**Kick-off memo: wooden balance bike**

Our toy dealers want a wooden balance bike: two wheels, no pedals, no brake. A child sits, strides, glides, steers by hand and stops with both feet. We plan 20,000 a year.

**Rider**
- Ages 3½ to 5, up to 30 kg. The smallest rider has an inside leg of 460 mm and must sit with both feet flat.
- The saddle must rise by at least 35 mm as the child grows, in steps of 25 mm or less. A parent does this with ordinary hex keys.

**Size and mass**
- No more than 950 mm long, 420 mm wide and 650 mm high.
- No more than 5 kg, so that a child can pick it up.

**Loads, none of which may break it**
- 500 N on the saddle.
- 1 kN fore and aft at the front axle, as when it runs into a kerb.
- 250 N on one end of the handlebar with the steering against its stop, as in a tumble.

**Steering**
- It must centre itself while rolling.
- It must stop firmly somewhere between 20 and 35 degrees each way.

**Safety**
- Any gap that moves and that a finger can reach stays under 5 mm or at least 12 mm, at every steering angle.
- Each handlebar end is at least 40 mm across.
- Coatings meet EN 71-3.

**Use**
- Outdoors on paths, grass and wet ground, and stored in a dry shed.
- Spray from the rear tyre should not soak the rider's seat. Cover the tyre for at least 50 mm behind the saddle.

**Must fit**
- Tyres and tubes that dealers already stock: 12½ inch, ISO 47-203, 310 mm across and 47 mm wide, with a car-type (Schrader) valve, pumped to 2.4 bar.

Processes, suppliers and construction are open. Please come back with a layout, the load sums behind it, and a plain list of whatever falls short.

# The design

**Where the child sits between the wheels**

The tyre fixes the wheels at 310 mm. A rider with a 460 mm inside leg needs a saddle well below that, so I put its dip at 416 mm, 450 mm behind the front axle. With a 530 mm wheelbase the dip lies 80 mm ahead of the rear axle, and of 500 N the rear wheel takes 500 x 450/530 = 425 N, or 437 N with the saddle at its highest, 13 mm further back. A 450 mm wheelbase would put the child right over the rear axle, and the bike would rear up. The length is 530 + 310 = 840 mm.

The steering axis stands at 72 degrees and passes through the front axle. The tyre then touches the ground 155 x tan 18° = 50 mm behind the axis, and this trail centres the wheel as it rolls.

**Two plates in a V**

The frame must be narrow at the head and straddle a 47 mm tyre at the rear. Two parallel plates with 12 mm beside the tyre would stand 71 mm apart and need a wide block at the head. Instead, two 12 mm birch plywood plates meet at the head and spread by 7 degrees each. That leaves 16.8 mm beside the rear tyre. At 6 degrees it would be about 11 mm, under the finger limit.

The splay costs thickness at the rear axle, where a square seat for the nut is cut into the outer face and a 2 mm groove into the inner one. Just under 8 mm remains. A 9 mm plate would keep only 5.

**A steering head inside the fork**

The fork is one flat plywood board. A hinge behind it would leave an open, moving gap, so I sink the head into a pocket in the fork's back, with the axis 12.5 mm in from the back. A 15 mm steel tube is welded to a 4 mm steel tab, and the plates clamp the tab. A 10 mm rod drops from the fork's top through the tube's two acetal bushes and into the wood below the pocket. The handlebar covers the rod's bore and keeps it in.

The kerb blow sizes this. 1 kN acts 339 mm below the upper bush, and the bushes' middles are 112 mm apart, so the lower one takes 1 x 339/112 = 3.0 kN. The rod is held 9 mm further down: 27 Nm over 98 mm³ is about 280 MPa. Cold-drawn C45 yields near 560. An 8 mm rod would see about 540.

The fork's legs are 21 mm wide. The blow bends them at the arch with 134 Nm, which gives about 22 MPa at 30 mm thickness. An 18 mm board would see about 60 and break, and the 21 mm pocket would not fit in it. A 25 mm board would see about 34 MPa beside the pocket, where birch plywood breaks near 40. At 30 mm that falls to 34 x (25/30)² = 24 MPa, for some 0.1 kg more. The added 5 mm are all at the front, as a thicker back would come within about 10 mm of the head bolts at full lock.

**Stopping the steering without trapping a finger**

250 N on a bar end, 179 mm out, is 45 Nm. Stops far from the axis would carry less force, but would swing out of the fork and open a finger gap. I keep the contact 15 mm from the axis and accept 45/0.015 = 3 kN. A nylon half drum behind the head tube lands on a ledge of a die-cast zinc tray that lines the pocket. The contact is 122 mm long and about 3.6 mm wide, so it sees 7 MPa.

The tray's flanges pass the torque to the 23.5 mm thick wood beside the pocket, and the tray stands 0.5 mm clear of the fork's 9 mm front. The lock is 26 degrees, or 27.4 with the play pressed out. The same drum closes the way into the pocket.

**A saddle that climbs in 20 mm steps**

An 18 mm plywood post stands between the plates, with beech wedges filling the V. It has five holes, 21 mm apart along the steering angle. Two bolts, two pitches apart, give three heights: 416, 436 and 456 mm. At the highest, tipping by 51 Nm over 42 mm, with the weight itself, puts about 1.3 kN on the worse bolt; neighbouring holes would nearly double that.

The saddle is a curved 6 mm board with foam and a vinyl cover. A 76 mm wide curved plywood tail, slotted into the post and screwed up against the saddle, covers the tyre's full width for 63 mm behind it.

**Wheels and axles**

Spoked steel wheels need lacing and truing. At 40,000 wheels a year a moulding in glass-filled polypropylene makes rim, five spokes and hub in one. Each runs on two 608 bearings. A steel sleeve between the inner rings and a zinc spacer on each side carry the clamping force from wood to wood, past the balls. The rear spacers have sloped feet for the splay, and a key so that they fit one way only.

The rear axle is ground C45 of 7.95 mm: 219 N per side x 36 mm over 49 mm³ is about 160 MPa.

**How the pieces are made**

- Plates, fork, bar and post are routed from sheet and varnished. This asks for edge radii and for pocket corners no tighter than the cutter.
- Tail and saddle board are veneers glued in a heated form, so they curve one way only.
- The wedges are sawn from a bevelled beech strip. The foam is moulded. The cover is vinyl cloth, warmed, stretched over a former and trimmed.
- The tab is stamped; tube and sleeves are cut from stock tube; rod and axle are cut from bright bar. All are zinc plated.
- Spacers and tray are die cast; wheels, discs, bushes, drum and grips are injection moulded. These need draft and even walls.
- Tyres, tubes, valve caps, bearings, bolts, nuts, screws and staples are bought.

**Order of assembly**

1. Weld tab to tube, ream and plate, press in the bushes, and slide on the drum.
2. Build the wheels with bearings, sleeve, tube and tyre. Press the discs onto the spacers.
3. Build saddle, post and tail.
4. Glue the wedges to the plates. On the right plate, set the nuts, rear axle, spacers and wheel, then head and post. Close with the left plate and bolt up.
5. Glue the tray into the fork, press in the bar's cross dowels, and fit the front wheel.
6. Put the fork on the head, drop in the rod, and bolt on the bar with its grips.

**Check against the brief**

- Saddle: met, 416 mm at the lowest, 44 under the smallest rider's inside leg, and 40 mm of rise (35 asked) in 20 mm steps (25 allowed), with 4 mm hex keys.
- Size: met, 840 x 367 x 574 mm, within 950 x 420 x 650. Mass: not shown yet. It is 4.48 kg by calculation as drawn, which leaves 0.5 of the 5 kg for the rims and gaiter, and what these add has to be worked out.
- 500 N on the saddle: to be tested. The rear axle sees 160 MPa of C45's 560, and the worse seat bolt presses the post at 1300/(18 x 6) = 12 MPa, where birch plywood crushes near 65.
- Kerb blow: to be tested. The fork sees 24 MPa beside the pocket, where birch plywood breaks near 40. The head tube's free end may reach 230 MPa. Mild steel yields at 235, so the tube is S355, which yields at 355. The left plate bears on 7 mm of each 20 mm head nut's barrel, at about 46 MPa; an 18 mm nut would leave it 5 mm, at 64.
- Tumble: to be tested. I estimate a little over 200 MPa at the ledge's corner; the zinc yields near 220. That is too close for an estimate: the corner has to be worked out before release, and the tray's 2.5 mm wall thickened if it falls short.
- Steering stop: met, 26 to about 28.6 degrees with play and tolerances, between the 20 and 35 asked. Self-centring: to be tested, with 50 mm of trail.
- Finger gaps: missed in one place. The front tyre clears the fork by 14.5 mm and the rear one the plates by 16.8, but at full lock the open V between a plate's nose and the tray's flange narrows to about 3 mm at its bottom. The drum closes it from behind. A pleated rubber gaiter from the fork's back to the plates must close the V all round. Its pleats and fixings have to be worked out, and it is to be tested that a finger cannot push it in and that the steering still turns freely. At the wheels, the hub discs are as wide as the hub, 29 mm, so that no still edge stands out beside the turning spoke ribs. The ribs would pass the edge of a 38.5 mm disc at 8 to 9 mm.
- Bar ends: met, 52 mm against at least 40.
- EN 71-3: to be tested on the varnish chosen for it, and on the zinc plating and the bolts' bronze tone.
- Weather: to be tested. The glue stands rain, but birch rots if it stays wet, so how the varnish stays closed at bores and bolt seats has to be worked out.
- Spray cover: its length is met, 63 mm over the tyre's full width for the 50 asked. Whether the rider's seat stays dry is to be tested on a wet path, with the saddle at its highest; if not, the tail must grow longer.
- Tyre, tube and valve: the fit is met, with a 203 mm bead seat and an 8.5 mm valve hole. Holding the pressure is missed: at 2.4 bar the rim has little reserve against creep in hot sun, so this is a firm limit, and garage pumps go past it. The rim needs thicker flanges, to be worked out for an overpumped tyre in hot sun and then tested; they add mass.

Other trade-offs: the bearing seats stay as moulded. The 15 mm bolt heads bear on plywood without washers, so they get only 2.5 Nm and thread lock. The tab could be welded on the wrong way round, so the welding jig has pins for its holes. Nothing locates the front wheel and its spacers until the axle bolt is through.

The model that follows has neither the gaiter nor the thicker rim flanges. I will not release it until it has both and the tray's corner has been worked out.

design.py (build123d, millimetres) builds the pieces and their assembly, and ends with product, the parts list, where each made piece names the folder of its shop programs. Its other words: bodies: what moves as one, the first standing still; joins: how the copies of a body hold; joints: a tree, each at 0 in the pose drawn; holds_by: the pair that keeps a setting, or hand, or load; stops: copies that meet at the end of a range; rolls: how it runs on the floor; order: each copy with the way it comes from, and how far; show: about six seconds of the product at work; stands: false if it is held, hung or bolted down; along: threaded on before the wire is fixed; seat: steadied by a rider; carries: the load of its use; yearly: how many are made in a year; spec: the ratings, loads, sizes and flows of such a product; turn: leaves its place by turning; tolerances: datums, sizes and fits that matter, by piece. Part 1 of 2:

FILE: design.py
"""Wooden balance bike: plywood frame and fork, padded saddle, air tyres on moulded wheels."""
from math import asin, atan2, cos, degrees, radians, sin, tan

from build123d import *


# Layout. The head frame has its origin on the front axle: u runs rearward, w up the steering axis.
TYRE_R, WHEELBASE, RAKE = 155, 530, 18
LOCK = 26  # steering each way
REAR_U, REAR_W = WHEELBASE * cos(radians(RAKE)), WHEELBASE * sin(radians(RAKE))
EDGE_R = 3

# Connector bolts and sleeve nuts, by thread: pitch, hex key, barrel diameter. They bear on wood, so take 2.5 Nm and thread lock.
CONNECTOR = {6: (1, 4, 8), 8: (1.25, 5, 10)}
HEAD_NUT_L, SEAT_NUT_L, AXLE_NUT_L = 20, 17, 14
CAP_D, CAP_H, SPOT_D = 15, 2.5, 16
M6_HOLE, M8_HOLE, M6_NUT_HOLE, M8_NUT_HOLE = 6.5, 8.2, 8.2, 10.2
HEAD_BOLT_L, SEAT_BOLT_L, BAR_BOLT_L, FRONT_AXLE_L, REAR_AXLE_L = 16, 80, 60, 115, 130
AXLE_D, AXLE_THREAD_L, BOLT_THREAD_L, PIN_CHAMFER = 8, 16, 22, 0.8
REAR_AXLE_D = 7.95  # ground; once plated it is 7.96 to 7.98, and slides through the 8 mm bore of a 608 bearing

# Side plates; outlines are corners (u, w, radius)
PLATE_T, SPLAY, NOSE_U, KNEE_U = 12, 7, 15, 54  # the plates spread from the knee on
PLATE = [(NOSE_U, 334, 0), (NOSE_U, 235, 0), (280, 233, 950), (511, 132, 25), (537, 175, 25), (326, 324, 710)]
HEAD_BOLTS = [(39, 252), (39, 314)]
SEAT_U, SEAT_W, SEAT_PITCH, SEAT_HOLES = 297, 273, 21, 5
SEAT_BOLTS = [(SEAT_U, SEAT_W - k * SEAT_PITCH) for k in (0, 2)]
WEDGE_W, WEDGE_L, WEDGE_SINK = 36, 68, 8
GROOVE_W, GROOVE_DEEP, GROOVE_L = 6, 2, 30  # for the rear spacer's key

# Steering head
TUBE_D, TUBE_BORE, TUBE_L, TUBE_W = 15, 12, 122, 222
TAB_T, TAB_L, TAB_R, WELD = 4, 88, 3, 3
BUSH_L, BUSH_LAND, BUSH_FLANGE, BUSH_PLAY, BUSH_TIGHT = 10, 3, 2, 0.3, 0.1  # pressing in takes 0.1 of the play
GUARD_R, GUARD_FRONT, GUARD_WALL, GUARD_RIB, GUARD_CELLS, GUARD_PLAY = 17.5, -3, 3.5, 2.5, 7, 0.15
ROD_D, ROD_L, ROD_HOLE, ROD_DEEP, DRAIN_D = 10, 220, 10.2, 220.5, 5  # varnish and zinc take half the play

# Fork and handlebar; outlines are the fork's right half and a quarter of the bar (across, along, radius)
FORK_T, FORK_BACK, FORK_TOP, FORK_TIP = 30, 12.5, 402, -23  # the back lies 12.5 behind the steering axis
FORK_W, FORK_NECK, FORK_GAP, FORK_CROTCH = 120, 88, 78, 172
FORK = [(0, FORK_CROTCH, 0), (FORK_GAP / 2, FORK_CROTCH, 38), (FORK_GAP / 2, FORK_TIP, 10), (FORK_W / 2, FORK_TIP, 10),
        (FORK_W / 2, 220, 300), (FORK_NECK / 2, 330, 300), (FORK_NECK / 2, FORK_TOP, 0), (0, FORK_TOP, 0)]
POCKET_W, POCKET_DEEP, POCKET_R, END_PLAY = 42, 21, 3.5, 1
MOUTH_W, MOUTH_DEEP = 70, 6.5  # hard against the steering stop, a 12 mm rod still fits between fork and head bolts
SOCKET_W, SOCKET_WINDOW = 36, 26  # inside; the head guard shuts it to under 5 at any steering angle
SOCKET_T, SOCKET_END, SOCKET_HOLE, SOCKET_DRAFT, SEAT_STOCK, GLUE_LINE, SKIN_GAP = 2.5, 3.5, 10.3, 1.5, 0.5, 0.2, 0.5
SOCKET_L = TUBE_L + 2 * BUSH_FLANGE + END_PLAY
POCKET_L = SOCKET_L + 2 * (SOCKET_END + GLUE_LINE)
POCKET_MID = TUBE_W - BUSH_FLANGE + SOCKET_L / 2
STOP_U = FORK_BACK - POCKET_DEEP + SKIN_GAP + SOCKET_T
DOWEL_D, DOWEL_L, DOWEL_HOLE, DOWEL_DROP = 10, 14, 9.8, 30
DOWEL_DEEP = FORK_BACK + DOWEL_L / 2
BAR_T, BAR_MID, BAR_R = 22, 48, 10
BAR_L, BAR_BOLTS = 358, (-25, 25)
BAR_BOLT_DEEP = BAR_BOLT_L - BAR_T + 4
BAR = [(BAR_L / 2, 0, 0), (BAR_L / 2, BAR_T / 2, 0), (74, BAR_T / 2, 60), (28, BAR_MID / 2, 150), (0, BAR_MID / 2, 0)]
KNOB_D, KNOB_T, KNOB_AT, DOME_D, DOME_H = 52, 6, -4.5, 35, 4.5
GRIP_D, GRIP_BORE, GRIP_L, COLLAR_D, COLLAR_T = 28, 20.5, 90, 40, 4  # the bore stretches 7% over the bar

# Seat; the post's outline is measured from the upper seat bolt, the saddle's from its lowest point
POST_T = 18
POST = [(-48, 85, 0), (-38, 58, 30), (-61, -99, 25), (-17, -111, 25), (35, 11, 100), (66, 75, 0)]
BELLY, BELLY_R = (38, 65.5), 290
SADDLE = [(-106, 0, 0), (-106, 27, 25), (-40, 31, 90), (25, 65, 70), (91, 58, 42), (91, 0, 0)]  # half widths
PAD_LOW, PAD_SWEEP, PAD_CROWN, PAD_R, PAD_UNDER_R, PAD_DRAFT = (45, 28), 1400, 400, 10, 4, 3
COVER_T, HEM, HEM_REAR, TONGUE_W, BOARD_T, BOARD_INSET = 1, 16, 38, 56, 6, 5
BOARD_HOLE, BOARD_SINK, BOARD_VENTS = 5.5, 10.2, (-22, 22)
BOARD_R = BELLY_R - COVER_T
POST_SCREWS, POST_SCREW_D, POST_SCREW_L, POST_PILOT = (-11.5, -6.5), 5, 40, 3.5  # degrees round the saddle's curve
STAPLES, STAPLE_W, STAPLE_L, STAPLE_WIRE = 20, 10, 6, 0.6
TAIL_T, TAIL_R, TAIL_TOUCH, TAIL_FRONT, TAIL_REAR = 6, 540, 12.5, 9.4, 10.1  # degrees from where it touches the saddle
TAIL_W, TAIL_CORNERS, TAIL_TRIM, SLOT_PLAY = 76, (10, 25), 0.3, 0.4
TAIL_SCREWS, TAIL_SCREW_L, TAIL_HOLE, TEE_D, TEE_L, TEE_FLANGE = (-18, 18), 14, 5.5, 6.5, 5, 15

# Wheels; the rim is ISO 5775 size 203, with the hole for a Schrader valve
RIM_R, BEAD_R, VALVE_HOLE = 110, 101.5, 8.5
RIM_W, RIM_WALL, RIM_BED, WELL_R, WELL_W, WEB_T = 30, 3.5, 5, 97.5, 6, 3
RIM_IN, CHANNEL = BEAD_R - RIM_BED, RIM_W / 2 - RIM_WALL
SPOKES, SPOKE_W, SPOKE_TAPER, RIB_T = 5, 39, 7, 3
WINDOW_R, WINDOW_NOSE, WINDOW_CORNER, VALVE_APEX = 85, 14, 8, 89
RIB_HUB, RIB_RIM = 23, 13  # half heights
VALVE_AT = (-29, -101)
HUB_D, HUB_L, DRAFT = 29, 60, 0.6
HUB_RIB_T, SHOULDER_D, SHOULDER_PLAY, SEAT_LEAD = 2.4, 19, 0.1, 1.5  # ribs in the bore stop the outer rings and centre the sleeve
BEARING_D, BEARING_W, INNER_RING, SEAT_TIGHT = 22, 7, 12.5, 0.1  # ball bearing 608, straight on the axle
SLEEVE_D, SLEEVE_WALL, SLEEVE_HOLE, SLEEVE_L = 12, 1.5, 12.5, HUB_L - 2 * BEARING_W
DISC_D, DISC_T, DISC_GAP, DISC_TIGHT = HUB_D, 2, 1, 0.1  # no wider than the hub, so that no still edge stands out beside the ribs
SPACER_D, SPIGOT_D, SPIGOT_L, FOOT_D, FOOT_T, SPACER_DRAFT, SPACER_TAPER = 15, 12, 6.5, 22, 2.5, 1.2, 2.5
KEY_W, KEY_H = GROOVE_W - 0.5, GROOVE_DEEP - 0.5
TYRE_W, CASING_T, KNOB_H, KNOBS = 47, 2.5, 3, 40  # ISO 5775 size 47-203
KNOB_ROWS = [(-62, -44), (-37, -15), (-9, 9), (15, 37), (44, 62)]  # degrees round the casing
CASING_R = TYRE_R - KNOB_H - TYRE_W / 2
STEM_D, STEM_BEND, STEM_ANGLE, STEM_L, VALVE_CAP_L = 7.7, 85, 35, 18, 13  # Schrader valve, thread 8V1

ON = (Align.CENTER, Align.CENTER, Align.MIN)
UNDER = (Align.CENTER, Align.CENTER, Align.MAX)
SIDE = Rot(90, 0, 0)
FLIP = Rot(180, 0, 0)
HEAD = Pos(0, 0, TYRE_R) * SIDE * Rot(0, 0, -RAKE)
SADDLE_ON_POST = Pos(*BELLY) * Rot(-90, 0, 0)


def outline(corners):
    """A face through corners (x, y, radius)."""
    with BuildSketch() as sketch:
        with BuildLine():
            FilletPolyline(*[c[:2] for c in corners], radius=[c[2] for c in corners], close=True)
        make_face()
    face = sketch.face()
    return face if face.normal_at().Z > 0 else -face


def both_sides(half, sx=1, sy=1):
    """Corners from centre line to centre line, completed by their mirror image."""
    return half[1:-1] + [(sx * x, sy * y, r) for x, y, r in half[-2:0:-1]]


def inside(u):
    """From the bike's middle to a side plate's inner face."""
    return TAB_T / 2 + (u - KNEE_U) * tan(radians(SPLAY))


def bolt_seat(u):
    """From the bike's middle to the spot face under a bolt's head."""
    return inside(u - SPOT_D / 2) + PLATE_T / cos(radians(SPLAY)) - 0.2


def splayed(side):
    """A side plate's place in the head frame: side 1 is the left one."""
    return Pos(KNEE_U, 0, side * TAB_T / 2) * Rot(0, -side * SPLAY, 0)


def under_saddle(angle, across=0, depth=0):
    """A place on the saddle's underside, or depth above it, with z pointing into the saddle."""
    return Pos(0, across, BELLY_R) * Rot(0, -angle, 0) * Pos(0, 0, depth - BELLY_R)


def plate_outline():
    return outline([((u - KNEE_U) / cos(radians(SPLAY)) + PLATE_T * tan(radians(SPLAY)), w, r) for u, w, r in PLATE])


def plate_holes(side):
    """(u, w, diameter): the M6 bolts enter from the left, their sleeve nuts from the right; the head nuts reach into both plates."""
    seat = M6_HOLE if side > 0 else M6_NUT_HOLE
    return [(*at, M6_NUT_HOLE) for at in HEAD_BOLTS] + [(*at, seat) for at in SEAT_BOLTS] + [(REAR_U, REAR_W, M8_NUT_HOLE)]


def groove_line():
    """On the plate's inner face, from the rear axle out through its end."""
    start = Vector((REAR_U - KNEE_U) / cos(radians(SPLAY)), REAR_W)
    return Edge.make_line(start, start + (GROOVE_L, 0))


def make_side_plate(side):
    square = Plane(splayed(1).inverse())
    with BuildPart() as plate:
        extrude(plate_outline(), PLATE_T)
        nose = plate.faces().sort_by(Axis.X)[0].center().X
        fillet([e for e in plate.edges().filter_by(Axis.Z, reverse=True) if e.center().X > nose + 1], EDGE_R)
        split(bisect_by=square.offset(TAB_T / 2))  # the flat that clamps the head tab
        with BuildSketch():
            SlotArc(groove_line(), GROOVE_W)
        extrude(amount=GROOVE_DEEP, mode=Mode.SUBTRACT)
        for u, w, d in plate_holes(side):
            with Locations(square.location * Pos(u, w, bolt_seat(u))):
                Cylinder(SPOT_D / 2, PLATE_T, align=ON, mode=Mode.SUBTRACT)
                Hole(d / 2)
    return plate.part if side > 0 else mirror(plate.part, Plane.XY)


def make_side_plate_left():
    return make_side_plate(1)


def make_side_plate_right():
    return make_side_plate(-1)


def wedge_section():
    return [(-WEDGE_W / 2, 0), (WEDGE_W / 2, 0), *[(x, inside(SEAT_U + x) - POST_T / 2) for x in (WEDGE_W / 2, -WEDGE_W / 2)]]


def wedge_holes():
    """On the sloped face."""
    return [Pos(0, y, inside(SEAT_U) - POST_T / 2) for y in (-SEAT_PITCH, SEAT_PITCH)]


def make_seat_wedge():
    """It carries the seat bolts right up to the post."""
    with BuildPart() as wedge:
        with BuildSketch(Plane.XZ):
            Polygon(*wedge_section(), align=None)
        extrude(amount=WEDGE_L / 2, both=True)
        with Locations(*wedge_holes()):
            Hole(M6_HOLE / 2)
            with Locations((0, 0, -WEDGE_SINK)):  # room for the sleeve nut's barrel, ending in the drill's point
                Cylinder(M6_NUT_HOLE / 2, 2 * WEDGE_SINK, align=ON, mode=Mode.SUBTRACT)
                Cone(0, M6_NUT_HOLE / 2, 0.3 * M6_NUT_HOLE, align=UNDER, mode=Mode.SUBTRACT)
    return wedge.part


def make_head_tube():
    with BuildPart() as tube:
        Cylinder(TUBE_D / 2, TUBE_L, align=ON)
        Hole(TUBE_BORE / 2)
    return tube.part


def tab_corners():
    low, high = (TUBE_W + (TUBE_L + s * TAB_L) / 2 for s in (-1, 1))
    return [(TUBE_D / 2, low, TAB_R), (KNEE_U, low, TAB_R), (KNEE_U, high, TAB_R), (TUBE_D / 2, high, TAB_R)]


def make_head_tab():
    with BuildPart() as tab:
        extrude(outline(tab_corners()), TAB_T)
        with Locations(*HEAD_BOLTS):
            Hole(M6_NUT_HOLE / 2)
    return tab.part


def make_head_bush():
    bore, barrel, lean = (ROD_D + BUSH_PLAY) / 2, (TUBE_BORE + BUSH_TIGHT) / 2, (BUSH_L - BUSH_LAND) * tan(radians(DRAFT))
    with BuildPart() as bush:
        with BuildSketch(Plane.XZ):
            Polygon((bore + 0.4, -BUSH_FLANGE), (TUBE_D / 2, -BUSH_FLANGE), (TUBE_D / 2, 0), (barrel, 0), (barrel, BUSH_L - 0.7),
                    (barrel - 0.25, BUSH_L), (bore + lean, BUSH_L), (bore, BUSH_LAND), (bore, 0), align=None)
        revolve(axis=Axis.Z)
    return bush.part


def guard_room():
    """The section of the guard's hollow, open to the front."""
    side, rear = GUARD_R - GUARD_WALL, NOSE_U - 3
    return outline(both_sides([(-GUARD_R, 0, 0), (-GUARD_R, side + 0.3, 0), (5.5, side - 0.1, 9), (rear, 6.5, 2), (rear, 0, 0)], sy=-1))


def make_head_guard():
    """A ribbed half drum behind the head tube, keyed on the tab. It keeps fingers out of the head socket, and
    at full lock one of its two front edges lands flat on a ledge of the socket. z is the steering axis, x runs rearward."""
    cradle, slot, pitch = TUBE_D / 2 + GUARD_PLAY, TAB_T / 2 + GUARD_PLAY, (TUBE_L - GUARD_RIB) / GUARD_CELLS
    front = Plane.YZ.offset(GUARD_FRONT)
    with BuildPart() as guard:
        Cylinder(GUARD_R, TUBE_L)
        with BuildSketch(front):
            Rectangle(3 * GUARD_R, TUBE_L)
        extrude(amount=NOSE_U - GUARD_PLAY - GUARD_FRONT, taper=DRAFT, mode=Mode.INTERSECT)
        for lock in (-LOCK, LOCK):
            split(bisect_by=Plane(Rot(0, 0, lock) * Plane.YZ.offset(STOP_U).location))
        with BuildPart(mode=Mode.SUBTRACT):
            with BuildSketch(front):
                with GridLocations(0, pitch, 1, GUARD_CELLS):
                    Rectangle(2 * GUARD_R, pitch - GUARD_RIB)
            extrude(amount=GUARD_R, taper=DRAFT)
            extrude(guard_room(), TUBE_L, both=True, mode=Mode.INTERSECT)
        with BuildSketch():
            with Locations((-GUARD_R / 2, 0)):
                SlotCenterToCenter(GUARD_R, 2 * cradle)
        extrude(amount=TUBE_L, both=True, mode=Mode.SUBTRACT)
        with BuildSketch():  # the tab's slot, with room for the welds
            Polygon(*both_sides([(0, 0, 0), (0, slot + WELD + 2, 0), (4, slot + WELD + 1.8, 0), (NOSE_U - 3, slot, 0), (GUARD_R, slot, 0), (GUARD_R, 0, 0)], sy=-1), align=None)
        extrude(amount=TAB_L / 2 + 0.5, both=True, mode=Mode.SUBTRACT)
    return guard.part


def make_pin(d, length):
    with BuildPart() as pin:
        Cylinder(d / 2, length, align=ON)
        chamfer(pin.edges().filter_by(GeomType.CIRCLE), PIN_CHAMFER)
    return pin.part


def make_steering_rod():
    return make_pin(ROD_D, ROD_L)


def make_rear_axle():
    return make_pin(REAR_AXLE_D, REAR_AXLE_L)


def fork_outline():
    return outline(both_sides(FORK, sx=-1))


def pocket_outline(width, inset=0):
    return outline([(x * (width / 2 - inset), POCKET_MID + y * (POCKET_L / 2 - inset), POCKET_R) for x, y in ((1, 1), (-1, 1), (-1, -1), (1, -1))])


def make_fork():
    """x runs to the bike's right, y up the steering axis, z out of its back."""
    with BuildPart() as fork:
        extrude(Pos(0, 0, FORK_BACK - FORK_T) * fork_outline(), FORK_T)
        fillet([e for e in fork.edges().filter_by(Axis.Z, reverse=True) if e.center().Y < FORK_TOP - 1], EDGE_R)
        for width, deep in ((MOUTH_W, MOUTH_DEEP), (POCKET_W, POCKET_DEEP)):  # stepped pocket for the head socket
            extrude(Pos(0, 0, FORK_BACK) * pocket_outline(width), -deep, mode=Mode.SUBTRACT)
        with Locations(*[(x, FORK_TOP - DOWEL_DROP, FORK_BACK) for x in BAR_BOLTS]):
            Hole(DOWEL_HOLE / 2, DOWEL_DEEP)
        with Locations(Plane.ZX.offset(FORK_TOP)):
            Hole(ROD_HOLE / 2, ROD_DEEP)
            with Locations((0, 0, -ROD_DEEP)):  # the drill's point
                Cone(0, ROD_HOLE / 2, 0.3 * ROD_HOLE, align=UNDER, mode=Mode.SUBTRACT)
            Hole(DRAIN_D / 2, FORK_TOP - FORK_CROTCH + 1)  # drains the bore, and lets the rod be pushed out
            with Locations(*[(0, x) for x in BAR_BOLTS]):
                Hole(M6_HOLE / 2, BAR_BOLT_DEEP)
        with Locations(Plane.YZ):
            Hole(M8_HOLE / 2)
        with Locations(Plane.ZY.offset(FORK_W / 2)):
            Hole(M8_NUT_HOLE / 2, AXLE_NUT_L + 1)
            with Locations((0, 0, -AXLE_NUT_L - 1)):  # the drill's point
                Cone(0, M8_NUT_HOLE / 2, 0.3 * M8_NUT_HOLE, align=UNDER, mode=Mode.SUBTRACT)
    return fork.part


def socket_casting():
    """A flanged tray with a window for the head tube. y is the steering axis, z runs rearward."""
    seat, front, lean = FORK_BACK - MOUTH_DEEP, STOP_U - SOCKET_T, tan(radians(SOCKET_DRAFT))
    lip = seat + SOCKET_T
    half = [(0, front, 0), (SOCKET_WINDOW / 2 - SOCKET_T * lean, front, 0), (SOCKET_WINDOW / 2, STOP_U, 0), (SOCKET_W / 2, STOP_U, 1),
            (SOCKET_W / 2 + (lip - STOP_U) * lean, lip, 0.3), (MOUTH_W, lip, 0), (MOUTH_W, FORK_T, 0), (0, FORK_T, 0)]
    with BuildPart() as casting:
        for width, height in ((MOUTH_W, MOUTH_DEEP), (POCKET_W, front - seat)):
            extrude(Pos(0, -POCKET_MID, seat) * pocket_outline(width, GLUE_LINE), height, taper=SOCKET_DRAFT)
        with BuildPart(mode=Mode.SUBTRACT):
            with BuildSketch(Plane.XY.offset(front)):
                Rectangle(2 * MOUTH_W, SOCKET_L - 2 * SEAT_STOCK)
            extrude(amount=FORK_T, taper=-DRAFT)
            with BuildSketch(Plane.XZ):
                add(outline(both_sides(half, sx=-1)))
            extrude(amount=POCKET_L, both=True, mode=Mode.INTERSECT)
    return casting.part


def socket_seats():
    """The milled outline, whose ends are flat seats for the bushes' flanges."""
    with BuildSketch() as seats:
        RectangleRounded(SOCKET_WINDOW - 1, SOCKET_L, 4.5)
    return seats.face()


def make_head_socket():
    """It lines the fork's pocket, and its two ledges are the steering stops. Its end walls hold the rod, which takes
    the stop's thrust; its flanges pass the torque to the thick wood beside the pocket. It stands clear of the fork's thin front."""
    with BuildPart() as socket:
        add(socket_casting())
        extrude(socket_seats(), FORK_T, both=True, mode=Mode.SUBTRACT)
        with Locations(Plane.ZX):
            Hole(SOCKET_HOLE / 2)
    return socket.part


def bar_outline():
    half = BAR[1:-1] + [(-x, y, r) for x, y, r in BAR[-2:0:-1]]
    return outline(half + [(-x, -y, r) for x, y, r in half])


def make_handlebar():
    with BuildPart() as bar:
        extrude(bar_outline(), BAR_T / 2, both=True)
        fillet([e for e in bar.edges().filter_by(Axis.Z, reverse=True) if abs(e.center().X) < BAR_L / 2 - 1], BAR_R)
        with Locations(*[(x, 0) for x in BAR_BOLTS]):
            Hole(M6_HOLE / 2)
    return bar.part


def make_grip():
    """The bar's end lies at z = 0; the grip opens toward -z."""
    low = KNOB_AT - KNOB_T / 2
    with BuildPart() as grip:
        with BuildSketch(Plane.XZ):
            add(outline([(0, 0, 0), (GRIP_BORE / 2, 0, 0), (GRIP_BORE / 2, -GRIP_L, 1), (COLLAR_D / 2, -GRIP_L, 1.5),
                         (COLLAR_D / 2, COLLAR_T - GRIP_L, 1.5), (GRIP_D / 2, COLLAR_T - GRIP_L, 3), (GRIP_D / 2, low, 1.5),
                         (KNOB_D / 2, low, 2.5), (KNOB_D / 2, low + KNOB_T, 3), (DOME_D / 2, 0, 0), (DOME_D / 2 - 0.5, DOME_H / 2, 1.5),
                         (7, DOME_H, 50), (0, DOME_H, 0)]))
        revolve(axis=Axis.Z)
    return grip.part


def post_holes():
    return [(-k * SEAT_PITCH * sin(radians(RAKE)), -k * SEAT_PITCH * cos(radians(RAKE))) for k in range(SEAT_HOLES)]


def post_outline():
    with BuildSketch() as sketch:
        add(outline(POST))
        with Locations((BELLY[0], BELLY[1] + BELLY_R)):
            Circle(BOARD_R, mode=Mode.SUBTRACT)
    return sketch.face()

def tail_slot():
    """The middle line of the post's slot, from its closed end to the saddle."""
    centre = (SADDLE_ON_POST * under_saddle(TAIL_TOUCH, depth=-TAIL_R)).position
    return CenterArc(centre, TAIL_R - TAIL_T / 2, 90 + TAIL_TOUCH + TAIL_FRONT, -TAIL_FRONT, mode=Mode.PRIVATE)

def make_seat_post():
    with BuildPart() as post:
        extrude(post_outline(), POST_T / 2, both=True)
        top = max(post.faces().filter_by(GeomType.CYLINDER), key=lambda f: f.radius)
        fillet([e for e in post.edges().filter_by(Axis.Z, reverse=True) if e not in top.edges()], EDGE_R)
        with BuildSketch():
            SlotArc(tail_slot(), TAIL_T + SLOT_PLAY)
        extrude(amount=POST_T, both=True, mode=Mode.SUBTRACT)
        with Locations(*post_holes()):
            Hole(M6_HOLE / 2)
        with Locations(*[SADDLE_ON_POST * under_saddle(a, depth=COVER_T) for a in POST_SCREWS]):
            Hole(POST_PILOT / 2, POST_SCREW_L - BOARD_T + 2)
    return post.part


def tail_outline():
    """Seen square to where it touches the saddle."""
    front, rear = ((TAIL_R - TAIL_T) * sin(radians(a)) for a in (-TAIL_FRONT, TAIL_REAR))
    return outline(both_sides([(front, 0, 0), (front, TAIL_W / 2, TAIL_CORNERS[0]), (rear, TAIL_W / 2, TAIL_CORNERS[1]), (rear, 0, 0)], sy=-1))


def make_tail():
    with BuildPart() as tail:
        with BuildSketch(Plane.XZ):
            with BuildLine():
                CenterArc((0, -TAIL_R), TAIL_R - TAIL_T / 2, 90 + TAIL_FRONT + TAIL_TRIM, -TAIL_FRONT - TAIL_REAR - 2 * TAIL_TRIM)
            trace(line_width=TAIL_T)
        extrude(amount=TAIL_W, both=True)
        extrude(tail_outline(), TAIL_R, both=True, mode=Mode.INTERSECT)
        with Locations(*[(0, y) for y in TAIL_SCREWS]):
            Hole(TAIL_HOLE / 2)
    return tail.part


def saddle_outline(inset):
    with BuildSketch() as sketch:
        add(outline(both_sides(SADDLE, sy=-1)))
        if inset:
            offset(amount=-inset)
    return sketch.face()


def belly(depth):
    """All that lies more than depth above the saddle's underside."""
    return Pos(0, 0, BELLY_R) * SIDE * Solid.make_cylinder(BELLY_R - depth, 200, Plane.XY.offset(-100))


def underside(shape):
    return max(shape.faces().filter_by(GeomType.CYLINDER), key=lambda f: f.area)


def crown(inset, skirt=0):
    """The cushion's top and sides, inset from the cover's outside, down to skirt under its lowest point."""
    with BuildPart() as body:
        extrude(Pos(0, 0, -skirt) * saddle_outline(inset - (skirt + PAD_LOW[1] / 2) * tan(radians(PAD_DRAFT))), 60 + skirt, taper=PAD_DRAFT)
        with Locations(Pos(PAD_LOW[0], 0, PAD_LOW[1] + PAD_SWEEP) * SIDE):
            Torus(PAD_SWEEP + PAD_CROWN, PAD_CROWN - inset, mode=Mode.INTERSECT)
        fillet(body.faces().sort_by(Axis.Z)[-1].edges(), PAD_R - inset)
    return body.part


def pad(inset):
    with BuildPart() as body:
        add(crown(inset))
        add(belly(inset), mode=Mode.INTERSECT)
        fillet(underside(body.part).edges(), PAD_UNDER_R - inset)
    return body.part


def below(inset, depth):
    """The room under the saddle, within an inset outline and up to depth above its underside."""
    return extrude(saddle_outline(inset), 60, both=True, mode=Mode.PRIVATE) - belly(depth)


def make_saddle_board():
    with BuildPart() as board:
        add(below(BOARD_INSET, COVER_T + BOARD_T))
        add(belly(COVER_T), mode=Mode.INTERSECT)
        with Locations(*[under_saddle(a, depth=COVER_T + BOARD_T) for a in POST_SCREWS]):
            CounterSinkHole(BOARD_HOLE / 2, BOARD_SINK / 2, counter_sink_angle=90)
        with Locations(*[under_saddle(TAIL_TOUCH, y) for y in TAIL_SCREWS]):
            Hole(TEE_D / 2)
        with Locations(*[(0, y) for y in BOARD_VENTS]):  # they let the foam breathe
            Hole(BOARD_HOLE / 2)
    return board.part


def make_saddle_foam():
    """Its lip laps the board's edge."""
    with BuildPart() as foam:
        add(pad(COVER_T))
        add(below(BOARD_INSET, COVER_T + BOARD_T), mode=Mode.SUBTRACT)
    return foam.part


def tongue(margin=0):
    """The room about the hem's rear tongue."""
    return Pos(SADDLE[-1][0], 0, 0) * Box(2 * HEM_REAR, TONGUE_W + 2 * margin, 100, mode=Mode.PRIVATE)


def make_saddle_cover():
    """Vinyl cloth. Its hem has a tongue at the rear, where the tail is screwed against it."""
    opening = below(HEM, 2 * COVER_T) - tongue()
    with BuildPart() as cover:
        add(pad(0))
        add(pad(COVER_T), mode=Mode.SUBTRACT)
        add(opening, mode=Mode.SUBTRACT)
        with Locations(*[under_saddle(TAIL_TOUCH, y, 2 * COVER_T) for y in TAIL_SCREWS]):
            Hole(TAIL_HOLE / 2, 3 * COVER_T)
    return cover.part


def staple_places():
    """Evenly along the middle of the hem, from the nose round."""
    line = saddle_outline((HEM + BOARD_INSET) / 2).outer_wire()
    nose = line.param_at_point((line.bounding_box().min.X, 0))
    spots = [(line @ t, line % t) for t in ((nose + k / STAPLES) % 1 for k in range(STAPLES))]
    return [under_saddle(degrees(asin(p.X / BELLY_R)), p.Y) * Rot(0, 0, degrees(atan2(way.Y, way.X))) for p, way in spots]


def rim_channel():
    """The section of the room between the rim's flanges, as (radius, across)."""
    return outline(both_sides([(WELL_R, 0, 0), (WELL_R, WELL_W / 2, 5), (BEAD_R, WELL_W / 2 + 4.5, 2), (BEAD_R, CHANNEL, 1),
                               (RIM_R, CHANNEL + 0.5, 0), (RIM_R + 1, CHANNEL + 0.5, 0), (RIM_R + 1, 0, 0)], sy=-1))


def window(valve):
    """The opening between two spokes, about the x axis; the valve's has a V-shaped outer edge."""
    flank = radians(180 / SPOKES + SPOKE_TAPER)
    tip = SPOKE_W / 2 * cos(radians(SPOKE_TAPER)) / sin(flank)
    reach = (WINDOW_R ** 2 - (tip * sin(flank)) ** 2) ** 0.5 - tip * cos(flank)
    corners = [(tip + reach * cos(flank), s * reach * sin(flank)) for s in (-1, 1)]
    with BuildSketch() as sketch:
        with BuildLine():
            Polyline(corners[1], (tip, 0), corners[0])
            (Polyline if valve else ThreePointArc)(corners[0], (VALVE_APEX if valve else WINDOW_R, 0), corners[1])
        make_face()
        fillet(sketch.vertices().group_by(Axis.X)[1], WINDOW_CORNER)
        fillet(sketch.vertices().sort_by(Axis.X)[0], WINDOW_NOSE)
    return sketch.face()


def make_wheel():
    """Axis z; the valve hole lies on +x."""
    lean, under, seat = HUB_L / 2 * tan(radians(DRAFT)), WELL_R - RIM_BED, (BEARING_D - SEAT_TIGHT) / 2
    with BuildPart() as wheel:
        with BuildSketch(Plane.XZ):
            half = [(0, 0, 0), (0, WEB_T / 2, 0), (seat - lean, WEB_T / 2, 1), (seat, SLEEVE_L / 2, 0), (seat, HUB_L / 2 - SEAT_LEAD, 0),
                    (seat + 0.5, HUB_L / 2, 0), (HUB_D / 2, HUB_L / 2, 0.5), (HUB_D / 2 + lean, WEB_T / 2, 1),
                    (under, WEB_T / 2, 1), (under + 0.1, WELL_W / 2 + 1.5, 4), (RIM_IN - 0.2, WELL_W / 2 + 6, 3), (RIM_IN + 0.1, RIM_W / 2 + 1, 2),
                    (RIM_R - 0.2, RIM_W / 2, 2), (RIM_R, CHANNEL + 0.5, 0), (RIM_R, 0, 0)]
            add(outline(both_sides(half, sy=-1)))
        revolve(axis=Axis.Z)
        with BuildPart(mode=Mode.PRIVATE) as stop:
            with BuildSketch():
                with Locations((SLEEVE_HOLE / 2 + 0.1, 0)):
                    Rectangle(seat + 1 - SLEEVE_HOLE / 2, HUB_RIB_T, align=(Align.MIN, Align.CENTER))
            extrude(amount=SLEEVE_L / 2 - SHOULDER_PLAY, taper=DRAFT)
            with Locations((0, 0, SLEEVE_L / 2)):  # clears the bearing's seal and inner ring
                Cone(SLEEVE_HOLE / 2, SHOULDER_D / 2, 3, align=UNDER, mode=Mode.SUBTRACT)
            mirror(about=Plane.XY)
        with PolarLocations(0, SPOKES):
            add(stop.part)
        Hole(SLEEVE_HOLE / 2)
        with BuildPart(mode=Mode.PRIVATE) as rib:
            for r, high in ((HUB_D / 2 - 0.5, RIB_HUB), (RIM_IN + 1, RIB_RIM)):
                tip = RIB_T / 2 - high * tan(radians(1))
                with BuildSketch(Plane.YZ.offset(r)):
                    Polygon((RIB_T / 2, 0), (tip, high), (-tip, high), (-RIB_T / 2, 0), (-tip, -high), (tip, -high), align=None)
            loft(ruled=True)
        with PolarLocations(0, SPOKES, 180 / SPOKES):
            add(rib.part)
        for k in range(SPOKES):
            extrude(Rot(0, 0, k * 360 / SPOKES) * window(k == 0), WEB_T, both=True, mode=Mode.SUBTRACT)
        revolve(Plane.XZ * rim_channel(), Axis.Z, mode=Mode.SUBTRACT)
        with Locations(Plane.YZ.offset(RIM_R)):
            Hole(VALVE_HOLE / 2, RIM_R - WINDOW_R)
    return wheel.part


def make_bearing_sleeve():
    with BuildPart() as sleeve:
        Cylinder(SLEEVE_D / 2, SLEEVE_L)
        Hole(SLEEVE_D / 2 - SLEEVE_WALL)
    return sleeve.part


def spigot(z):
    """The radius of a spacer's tapered spigot."""
    return SPIGOT_D / 2 + z * tan(radians(SPACER_DRAFT))


def make_hub_disc():
    """A dust cap, pressed on the spacer's spigot and outside the axle's clamp.
    The hub ends at z = 0; the face toward it is flat, so that the cap slides in between hub and fork leg."""
    top, boss = DISC_GAP + DISC_T, SPIGOT_D / 2 + DISC_T
    with BuildPart() as disc:
        with BuildSketch(Plane.XZ):
            add(outline([(spigot(DISC_GAP) - DISC_TIGHT / 2, DISC_GAP, 0), (DISC_D / 2, DISC_GAP, 0), (DISC_D / 2 - 0.1, top, 1.5),
                         (boss + 0.1, top, 1), (boss, SPIGOT_L, 0), (spigot(SPIGOT_L) - DISC_TIGHT / 2, SPIGOT_L, 0.5)]))
        revolve(axis=Axis.Z)
    return disc.part


def make_spacer(length, slope):
    """The spigot bears on the bearing's inner ring at z = 0, the foot on the wood. The bore widens to take the sleeve nut's barrel."""
    foot, top, lean = length - FOOT_T - FOOT_D / 4 * tan(radians(slope)), length + KEY_H + 2, tan(radians(SPACER_DRAFT))
    body = [(SPACER_D / 2 - (foot - SPIGOT_L) * lean, SPIGOT_L, 0), (SPACER_D / 2, foot, 1)] if foot > SPIGOT_L else []
    with BuildPart() as spacer:
        with BuildSketch(Plane.XZ):
            add(outline([(M8_HOLE / 2, 0, 0), (spigot(0), 0, 0), (spigot(SPIGOT_L), SPIGOT_L, 0.4), *body, (FOOT_D / 2, foot, 0),
                         (FOOT_D / 2 - (top - foot) * lean, top, 0), (M8_HOLE / 2 + top * tan(radians(SPACER_TAPER)), top, 0)]))
        revolve(axis=Axis.Z)
        with BuildPart(mode=Mode.SUBTRACT):
            with Locations(Pos(0, 0, length) * Rot(0, -slope, 0)):
                Cylinder(FOOT_D, FOOT_D, align=ON)
                if slope:  # a key on the high side lies in the side plate's groove, so the slope goes in one way only
                    Box(FOOT_D, KEY_W, KEY_H, align=(Align.MIN, Align.CENTER, Align.MIN), mode=Mode.SUBTRACT)
    return spacer.part


def make_front_spacer():
    return make_spacer((FORK_GAP - HUB_L) / 2, 0)


def make_rear_spacer():
    return make_spacer(inside(REAR_U) - HUB_L / 2, SPLAY)


# Bought parts
def tyre_section(inset):
    """The casing's section, inset from its outside, closed at the bead seat."""
    with BuildSketch() as section:
        with Locations((CASING_R, 0)):
            Circle(TYRE_W / 2 - inset)
        split(bisect_by=Plane.YZ.offset(RIM_R + inset))
        with Locations((BEAD_R, 0)):
            Rectangle(CASING_R - BEAD_R, 2 * (CHANNEL - inset), align=(Align.MIN, Align.CENTER))
        if not inset:  # the beads' heels
            fillet(section.vertices().group_by(Axis.X)[0], 1)
    return section.face()


def make_tyre():
    pitch, knobs = 360 / KNOBS, []
    for row, (start, end) in enumerate(KNOB_ROWS):
        with BuildPart() as knob:
            with BuildSketch(Plane.XZ):
                with BuildLine():
                    CenterArc((CASING_R, 0), TYRE_W / 2 + (KNOB_H - 1) / 2, start, end - start)
                trace(line_width=KNOB_H + 1)
            revolve(axis=Axis.Z, revolution_arc=0.55 * pitch)
        knobs += PolarLocations(0, KNOBS, (0.42 if row % 2 else 0.03) * pitch) * knob.solid()
    with BuildPart() as tyre:
        revolve(Plane.XZ * tyre_section(0), Axis.Z)
        revolve(Plane.XZ * tyre_section(CASING_T), Axis.Z, mode=Mode.SUBTRACT)
        add(knobs)
    return tyre.part


VALVE = Pos(STEM_BEND, 0, 0) * Rot(0, STEM_ANGLE - 90, 0) * Pos(0, 0, STEM_L)


def make_inner_tube():
    """Pumped up, with its bent valve on +x."""
    with BuildPart() as tube:
        with BuildSketch(Plane.XZ) as section:
            add(tyre_section(CASING_T))
            Polygon((WELL_R + 0.1, -WELL_W / 2 + 1.5), (BEAD_R, -WELL_W / 2 - 3.5), (BEAD_R, WELL_W / 2 + 3.5), (WELL_R + 0.1, WELL_W / 2 - 1.5), align=None)
        revolve(axis=Axis.Z)
        revolve(Plane.XZ * offset(section.sketch_local, -1, mode=Mode.PRIVATE), Axis.Z, mode=Mode.SUBTRACT)
        for d, start, mode in ((STEM_D, WELL_R + 0.8, Mode.ADD), (3, BEAD_R, Mode.SUBTRACT)):  # the valve's core is left out
            with BuildLine():
                FilletPolyline((start, 0, 0), (STEM_BEND, 0, 0), VALVE.position, radius=8)
            with BuildSketch(Plane.YZ.offset(start)):
                Circle(d / 2)
            sweep(mode=mode)
    return tube.part


def make_valve_cap():
    with BuildPart() as cap:
        with Locations((0, 0, 3)):
            Cylinder(STEM_D / 2 + 1, VALVE_CAP_L, align=UNDER)
        fillet(cap.edges().sort_by(Axis.Z)[-1], 2.5)
        Cylinder(STEM_D / 2, VALVE_CAP_L, align=UNDER, mode=Mode.SUBTRACT)
    return cap.part


def make_ring(bore, d):
    with BuildPart() as ring:
        Cylinder(d / 2, BEARING_W, align=ON)
        Hole(bore / 2)
    return ring.part


def make_connector(m, length, nut=False):
    """A flat-headed connector bolt, or a sleeve nut."""
    _, key, barrel = CONNECTOR[m]
    with BuildPart() as bolt:
        Cylinder(CAP_D / 2, CAP_H, align=ON)
        fillet(bolt.edges().sort_by(Axis.Z)[-1], 1.5)
        Cylinder(barrel / 2 if nut else m / 2, length, align=UNDER)
        with BuildSketch(Plane.XY.offset(CAP_H)):
            RegularPolygon(key / 2, 6, major_radius=False)
        extrude(amount=-CAP_H, mode=Mode.SUBTRACT)
        if nut:
            with Locations((0, 0, -1)):
                Cylinder(m / 2, length, align=UNDER, mode=Mode.SUBTRACT)
    return bolt.part


def make_cross_dowel():
    with BuildPart() as dowel:
        Cylinder(DOWEL_D / 2, DOWEL_L)
        with Locations(Plane.XZ):
            Hole(3)
        with Locations((0, 0, DOWEL_L / 2)):
            Box(1.2, DOWEL_D, 3, mode=Mode.SUBTRACT)
    return dowel.part


def make_wood_screw():
    r = POST_SCREW_D / 2
    with BuildPart() as screw:
        with BuildSketch(Plane.XZ):
            Polygon((0, 0), (0, -POST_SCREW_L), (0.2, -POST_SCREW_L), (r, 6 - POST_SCREW_L), (r, -r), (2 * r, 0), align=None)
        revolve(axis=Axis.Z)
    return screw.part


def make_tail_screw():
    with BuildPart() as screw:
        Cylinder(4.75, 2.75, align=ON)
        fillet(screw.edges().sort_by(Axis.Z)[-1], 2.3)
        Cylinder(2.5, TAIL_SCREW_L, align=UNDER)
        with BuildSketch(Plane.XY.offset(2.75)):
            RegularPolygon(1.5, 6, major_radius=False)
        extrude(amount=-2, mode=Mode.SUBTRACT)
    return screw.part


def make_tee_nut():
    with BuildPart() as nut:
        Cylinder(TEE_FLANGE / 2, 1, align=ON)
        Cylinder(TEE_D / 2, TEE_L, align=UNDER)
        Hole(2.5)
    return nut.part


def make_staple():
    with BuildPart() as staple:
        with Locations((0, 0, -STAPLE_WIRE)):
            Box(STAPLE_W, STAPLE_WIRE, STAPLE_L + STAPLE_WIRE, align=ON)
        Box(STAPLE_W - 2 * STAPLE_WIRE, STAPLE_WIRE, STAPLE_L, align=ON, mode=Mode.SUBTRACT)
    return staple.part


# Places
HUBS = [Pos(x, 0, TYRE_R) * SIDE for x in (0, WHEELBASE)]
WHEELS = [hub * Rot(0, 0, a) for hub, a in zip(HUBS, VALVE_AT)]
REAR = HEAD * Pos(REAR_U, REAR_W)
SIDES = (Pos(), FLIP)
FORK_AT = HEAD * Rot(0, 90, 0)
BAR_AT = FORK_AT * Pos(0, FORK_TOP + BAR_T / 2) * Rot(-90, 0, 0)
UP_HEAD = HEAD * Rot(-90, 0, 0)
POST_AT = HEAD * Pos(SEAT_U, SEAT_W) * Rot(0, 0, RAKE)
SADDLE_AT = POST_AT * SADDLE_ON_POST
STAPLED = [SADDLE_AT * at for at in staple_places()]
TAIL_FIXINGS = [SADDLE_AT * under_saddle(TAIL_TOUCH, y) for y in TAIL_SCREWS]

if __name__ == "__main__":
    wheel, tyre, tube, grip, bush, wedge = make_wheel(), make_tyre(), make_inner_tube(), make_grip(), make_head_bush(), make_seat_wedge()
    disc, front_spacer, rear_spacer, staple = make_hub_disc(), make_front_spacer(), make_rear_spacer(), make_staple()
    inner, outer, axle_nut = make_ring(AXLE_D, INNER_RING), make_ring(INNER_RING + 0.2, BEARING_D), make_connector(8, AXLE_NUT_L, nut=True)
    bearings = [hub * side * Pos(0, 0, SLEEVE_L / 2) for hub in HUBS for side in SIDES]
    assembly = Compound(children=[
        HEAD * splayed(1) * make_side_plate_left(),  # Side plate left-1
        HEAD * splayed(-1) * make_side_plate_right(),  # Side plate right-1
        *[HEAD * Pos(SEAT_U, SEAT_W - SEAT_PITCH) * side * Pos(0, 0, POST_T / 2) * wedge for side in SIDES],  # Seat wedge
        UP_HEAD * Pos(0, 0, TUBE_W) * make_head_tube(),  # Head tube-1
        HEAD * Pos(0, 0, -TAB_T / 2) * make_head_tab(),  # Head tab-1
        *[UP_HEAD * Pos(0, 0, TUBE_W + TUBE_L / 2) * side * Pos(0, 0, -TUBE_L / 2) * bush for side in SIDES],  # Head bush
        UP_HEAD * Pos(0, 0, TUBE_W + TUBE_L / 2) * make_head_guard(),  # Head guard-1
        *[HEAD * Pos(u, w, bolt_seat(u)) * make_connector(6, HEAD_BOLT_L) for u, w in HEAD_BOLTS],  # Head bolt
        *[HEAD * Pos(u, w, bolt_seat(u)) * make_connector(6, SEAT_BOLT_L) for u, w in SEAT_BOLTS],  # Seat bolt
        *[HEAD * Pos(u, w, -bolt_seat(u)) * FLIP * make_connector(6, HEAD_NUT_L, nut=True) for u, w in HEAD_BOLTS],  # Head nut
        *[HEAD * Pos(u, w, -bolt_seat(u)) * FLIP * make_connector(6, SEAT_NUT_L, nut=True) for u, w in SEAT_BOLTS],  # Seat nut
        POST_AT * make_seat_post(),  # Seat post-1
        SADDLE_AT * make_saddle_board(),  # Saddle board-1
        SADDLE_AT * make_saddle_foam(),  # Saddle foam-1
        SADDLE_AT * make_saddle_cover(),  # Saddle cover-1
        *[SADDLE_AT * under_saddle(a, depth=COVER_T + BOARD_T) * make_wood_screw() for a in POST_SCREWS],  # Saddle screw
        *[at * staple for at in STAPLED],  # Staple
        SADDLE_AT * under_saddle(TAIL_TOUCH) * make_tail(),  # Tail-1
        *[at * Pos(0, 0, -TAIL_T) * FLIP * make_tail_screw() for at in TAIL_FIXINGS],  # Tail screw
        *[at * Pos(0, 0, COVER_T + BOARD_T + 0.08) * make_tee_nut() for at in TAIL_FIXINGS],  # Tee nut
        FORK_AT * make_fork(),  # Fork-1
        FORK_AT * Pos(0, POCKET_MID) * make_head_socket(),  # Head socket-1
        UP_HEAD * Pos(0, 0, FORK_TOP - ROD_DEEP) * make_steering_rod(),  # Steering rod-1
        BAR_AT * make_handlebar(),  # Handlebar-1
        *[BAR_AT * Rot(0, 90 * s, 0) * Pos(0, 0, BAR_L / 2) * grip for s in (-1, 1)],  # Grip
        *[BAR_AT * Pos(x, 0, BAR_T / 2) * make_connector(6, BAR_BOLT_L) for x in BAR_BOLTS],  # Bar bolt
        *[FORK_AT * Pos(x, FORK_TOP - DOWEL_DROP) * make_cross_dowel() for x in BAR_BOLTS],  # Cross dowel
        *[at * wheel for at in WHEELS],  # Wheel
        *[at * tyre for at in HUBS],  # Tyre
        *[at * tube for at in WHEELS],  # Inner tube
        *[at * VALVE * make_valve_cap() for at in WHEELS],  # Valve cap
        *[at * outer for at in bearings],  # Bearing outer ring
        *[at * inner for at in bearings],  # Bearing inner ring
        *[at * make_bearing_sleeve() for at in HUBS],  # Bearing sleeve
        *[at * Pos(0, 0, BEARING_W) * disc for at in bearings],  # Hub disc

        *[HEAD * side * Pos(0, 0, HUB_L / 2) * front_spacer for side in SIDES],  # Front spacer
        *[REAR * side * Pos(0, 0, HUB_L / 2) * rear_spacer for side in SIDES],  # Rear spacer
        HEAD * FLIP * Pos(0, 0, FORK_W / 2) * make_connector(8, FRONT_AXLE_L),  # Front axle-1

        REAR * Pos(0, 0, -REAR_AXLE_L / 2) * make_rear_axle(),  # Rear axle-1
        HEAD * Pos(0, 0, FORK_W / 2) * axle_nut,  # Axle nut-1
        *[REAR * side * Pos(0, 0, bolt_seat(REAR_U)) * axle_nut for side in SIDES],  # Axle nut
    ])


def copies(name, *numbers):
    return [f"{name}-{n}" for n in numbers]


def made(name, material, finish, **more):
    return {name: {"folder": name.lower().replace(" ", "_"), "material": material, "finish": finish, **more}}


def thread(male, d, pitch, start, end):
    return {"male": male, "d": d, "pitch": pitch, "from": [0, 0, start], "to": [0, 0, end]}


def connector(name, turns):
    return {"bought": name + ", zinc plated, bronze tone", "material": "steel", "finish": "#4a3520 paint", "threads": [turns]}


def bolt(m, length, lock=""):
    return connector(f"connector bolt M{m}x{length}, class 8.8{lock}", thread(True, m, CONNECTOR[m][0], min(BOLT_THREAD_L - length, 0), -length))


def sleeve_nut(m, length):
    return connector(f"sleeve nut M{m}x{length} with thread lock", thread(False, m, CONNECTOR[m][0], -1, -length))


def put(names, way, travel):
    return {"put": names, "from": list(way), "travel": travel}


def hub_steps(n, spacer):
    """Builds aside wheel n, with its bearings and tyre, and its two caps: a spacer with its disc."""
    a, b = 2 * n - 1, 2 * n
    return [*[{"group": f"cap {k}", "steps": [{"put": [f"{spacer}-{k - a + 1}"]}, put([f"Hub disc-{k}"], way, 10)]} for k, way in ((a, RIGHT), (b, LEFT))],
            {"group": f"wheel {n}", "steps": [
                {"put": [f"Wheel-{n}"]},
                put([f"Bearing outer ring-{a}", f"Bearing inner ring-{a}"], LEFT, 20), put([f"Bearing sleeve-{n}"], RIGHT, HUB_L),
                put([f"Bearing outer ring-{b}", f"Bearing inner ring-{b}"], RIGHT, 20),  # pressed on both rings until it meets the sleeve
                put([f"Inner tube-{n}"], LEFT, 60), put([f"Tyre-{n}"], LEFT, 60),  # both are levered over the flange, then pumped up
                put([f"Valve cap-{n}"], Plane(WHEELS[n - 1] * VALVE).z_dir, 12)]}]


LEFT, RIGHT, UP = (0, -1, 0), (0, 1, 0), (0, 0, 1)
BACK, RISE = Plane(HEAD).x_dir, Plane(HEAD).y_dir
TAIL_UP = Plane(TAIL_FIXINGS[0]).z_dir
# All plywood is exterior grade birch (EN 636-3, phenolic bond to EN 314-2 class 3), sealed on faces and edges with exterior varnish to EN 71-3
WOOD, RED = "exterior birch plywood", "#ee2c14 plastic"

product = {
    "name": "Wooden balance bike",
    "yearly": 20000,
    "pieces": {
        **made("Side plate left", "plywood", WOOD), **made("Side plate right", "plywood", WOOD), **made("Fork", "plywood", WOOD),
        **made("Handlebar", "plywood", WOOD), **made("Seat post", "plywood", WOOD), **made("Tail", "plywood", WOOD),
        **made("Seat wedge", "beech", "beech"), **made("Saddle board", "plywood", WOOD), **made("Saddle foam", "foam", "grey foam"),
        **made("Saddle cover", "PVC", "#e8404a plastic", set=True, flexible=True),  # soft vinyl on a knitted backing
        **made("Head tube", "steel S355", "zinc steel"), **made("Head tab", "mild steel S235", "zinc steel"),
        # Rod and rear axle are bright drawn bar, C45+C; the axle is then ground
        **made("Steering rod", "steel C45", "zinc steel"), **made("Bearing sleeve", "mild steel S235", "zinc steel"),
        **made("Rear axle", "steel C45", "zinc steel", threads=[thread(True, AXLE_D, 1.25, 0, AXLE_THREAD_L),
                                                                thread(True, AXLE_D, 1.25, REAR_AXLE_L - AXLE_THREAD_L, REAR_AXLE_L)]),
        **made("Head bush", "acetal (POM)", "black plastic"), **made("Head guard", "PA6-GF30", "black plastic"), **made("Grip", "TPE", "#dc3a30 plastic"),
        **made("Wheel", "PP-GF30", RED), **made("Hub disc", "PP", RED),  # UV-stabilised grades
        **made("Front spacer", "zinc", "zinc"), **made("Rear spacer", "zinc", "zinc"), **made("Head socket", "zinc", "zinc"),
        "Tyre": {"bought": "tyre 12 1/2 x 1.75 x 2 1/4 (47-203), knobbly, 2.4 bar", "material": "rubber NR", "finish": "black rubber", "grams": 380},
        "Inner tube": {"bought": "butyl inner tube 47/62-203, bent Schrader valve", "material": "rubber", "finish": "black rubber", "grams": 90,
                       "threads": [{"male": True, "d": STEM_D, "pitch": 0.8, "from": VALVE.position, "to": (VALVE * Pos(0, 0, -10)).position}]},
        "Valve cap": {"bought": "Schrader valve cap", "material": "PP", "finish": "black plastic", "threads": [thread(False, STEM_D, 0.8, 0, 3 - VALVE_CAP_L)]},
        # The bearings are ordered sealed, as 608-2RS; balls and seals are left out
        "Bearing outer ring": {"bought": "BEARING 608"}, "Bearing inner ring": {"bought": "BEARING 608"},
        "Head bolt": bolt(6, HEAD_BOLT_L), "Seat bolt": bolt(6, SEAT_BOLT_L), "Bar bolt": bolt(6, BAR_BOLT_L, ", with thread lock"),
        "Front axle": bolt(8, FRONT_AXLE_L),
        "Head nut": sleeve_nut(6, HEAD_NUT_L), "Seat nut": sleeve_nut(6, SEAT_NUT_L), "Axle nut": sleeve_nut(8, AXLE_NUT_L),
        "Cross dowel": {"bought": "cross dowel M6, 10 x 14", "material": "steel", "finish": "zinc steel",
                        "threads": [{"male": False, "d": 6, "pitch": 1, "from": [0, -DOWEL_D / 2, 0], "to": [0, DOWEL_D / 2, 0]}]},
        "Saddle screw": {"bought": f"WOOD {POST_SCREW_D}x{POST_SCREW_L}"},
        "Tail screw": {"bought": f"ISO7380 M5x{TAIL_SCREW_L}", "finish": "stainless"},  # fitted with thread lock
        "Tee nut": {"bought": f"tee nut M5 x {TEE_L}", "material": "steel", "finish": "zinc steel", "threads": [thread(False, 5, 0.8, 1, -TEE_L)]},
        "Staple": {"bought": "upholstery staple 10 x 6", "material": "steel", "finish": "zinc steel"},
    },
    "bodies": {
        "frame": ["Side plate left-1"],
        # The rod is captive under the handlebar; it is snug in the wood and runs in the bushes
        "fork": ["Fork-1", "Head socket-1", "Steering rod-1", "Handlebar-1", "Front axle-1", "Axle nut-1", "Bearing sleeve-1",
                 *[c for name in ("Grip", "Bar bolt", "Cross dowel", "Bearing inner ring", "Hub disc", "Front spacer") for c in copies(name, 1, 2)]],
        **{body: [f"{name}-{n}" for name in ("Wheel", "Tyre", "Inner tube", "Valve cap")] + copies("Bearing outer ring", 2 * n - 1, 2 * n)
           for n, body in ((1, "front wheel"), (2, "rear wheel"))},
    },
    "joins": [
        ["Head tab-1", "Head tube-1", "weld"],  # MIG fillets on both sides
        # The glue is waterproof polyurethane, which also fills the play of the tail's slot
        ["Seat wedge-1", "Side plate left-1", "glue"], ["Seat wedge-2", "Side plate right-1", "glue"], ["Tail-1", "Seat post-1", "glue"],
        ["Saddle board-1", "Seat post-1", "glue"], ["Saddle foam-1", "Saddle board-1", "glue"],
        ["Head socket-1", "Fork-1", "glue"],  # a mandrel in the rod's bore lines it up while the glue sets
        *[[f"{a}-{n}", b, "press"] for a, b in (("Head bush", "Head tube-1"), ("Grip", "Handlebar-1"), ("Cross dowel", "Fork-1")) for n in (1, 2)],
        *[[f"Tee nut-{n}", "Saddle board-1", "press"] for n in (1, 2)],  # four prongs, left undrawn, bite into the board
        *[[f"Tyre-{n}", f"Wheel-{n}", "press"] for n in (1, 2)],  # it is the air that presses the beads to the rim
        *[[f"Bearing outer ring-{n}", f"Wheel-{(n + 1) // 2}", "press"] for n in (1, 2, 3, 4)],
        *[[f"Hub disc-{n}", spacer, "press"] for n, spacer in enumerate(copies("Front spacer", 1, 2) + copies("Rear spacer", 1, 2), 1)],
    ],
    # The saddle has three heights, 20 apart. It is set by moving the seat bolts to other holes of the post, and stands here as fixed
    "joints": [
        {"name": "steer", "type": "hinge", "on": "frame", "moves": "fork", "at": (UP_HEAD * Pos(0, 0, POCKET_MID)).position, "axis": RISE,
         "range": [-LOCK, LOCK], "holds_by": "hand"},
        {"name": "front wheel", "type": "hinge", "on": "fork", "moves": "front wheel", "at": HUBS[0].position, "axis": RIGHT},
        {"name": "rear wheel", "type": "hinge", "on": "frame", "moves": "rear wheel", "at": HUBS[1].position, "axis": RIGHT},
    ],
    "stops": [{"joint": "steer", "at": lock, "between": ["Head socket-1", "Head guard-1"]} for lock in (-LOCK, LOCK)],
    "rolls": {"along": [-1, 0, 0], "wheels": [["front wheel", "Tyre-1"], ["rear wheel", "Tyre-2"]]},
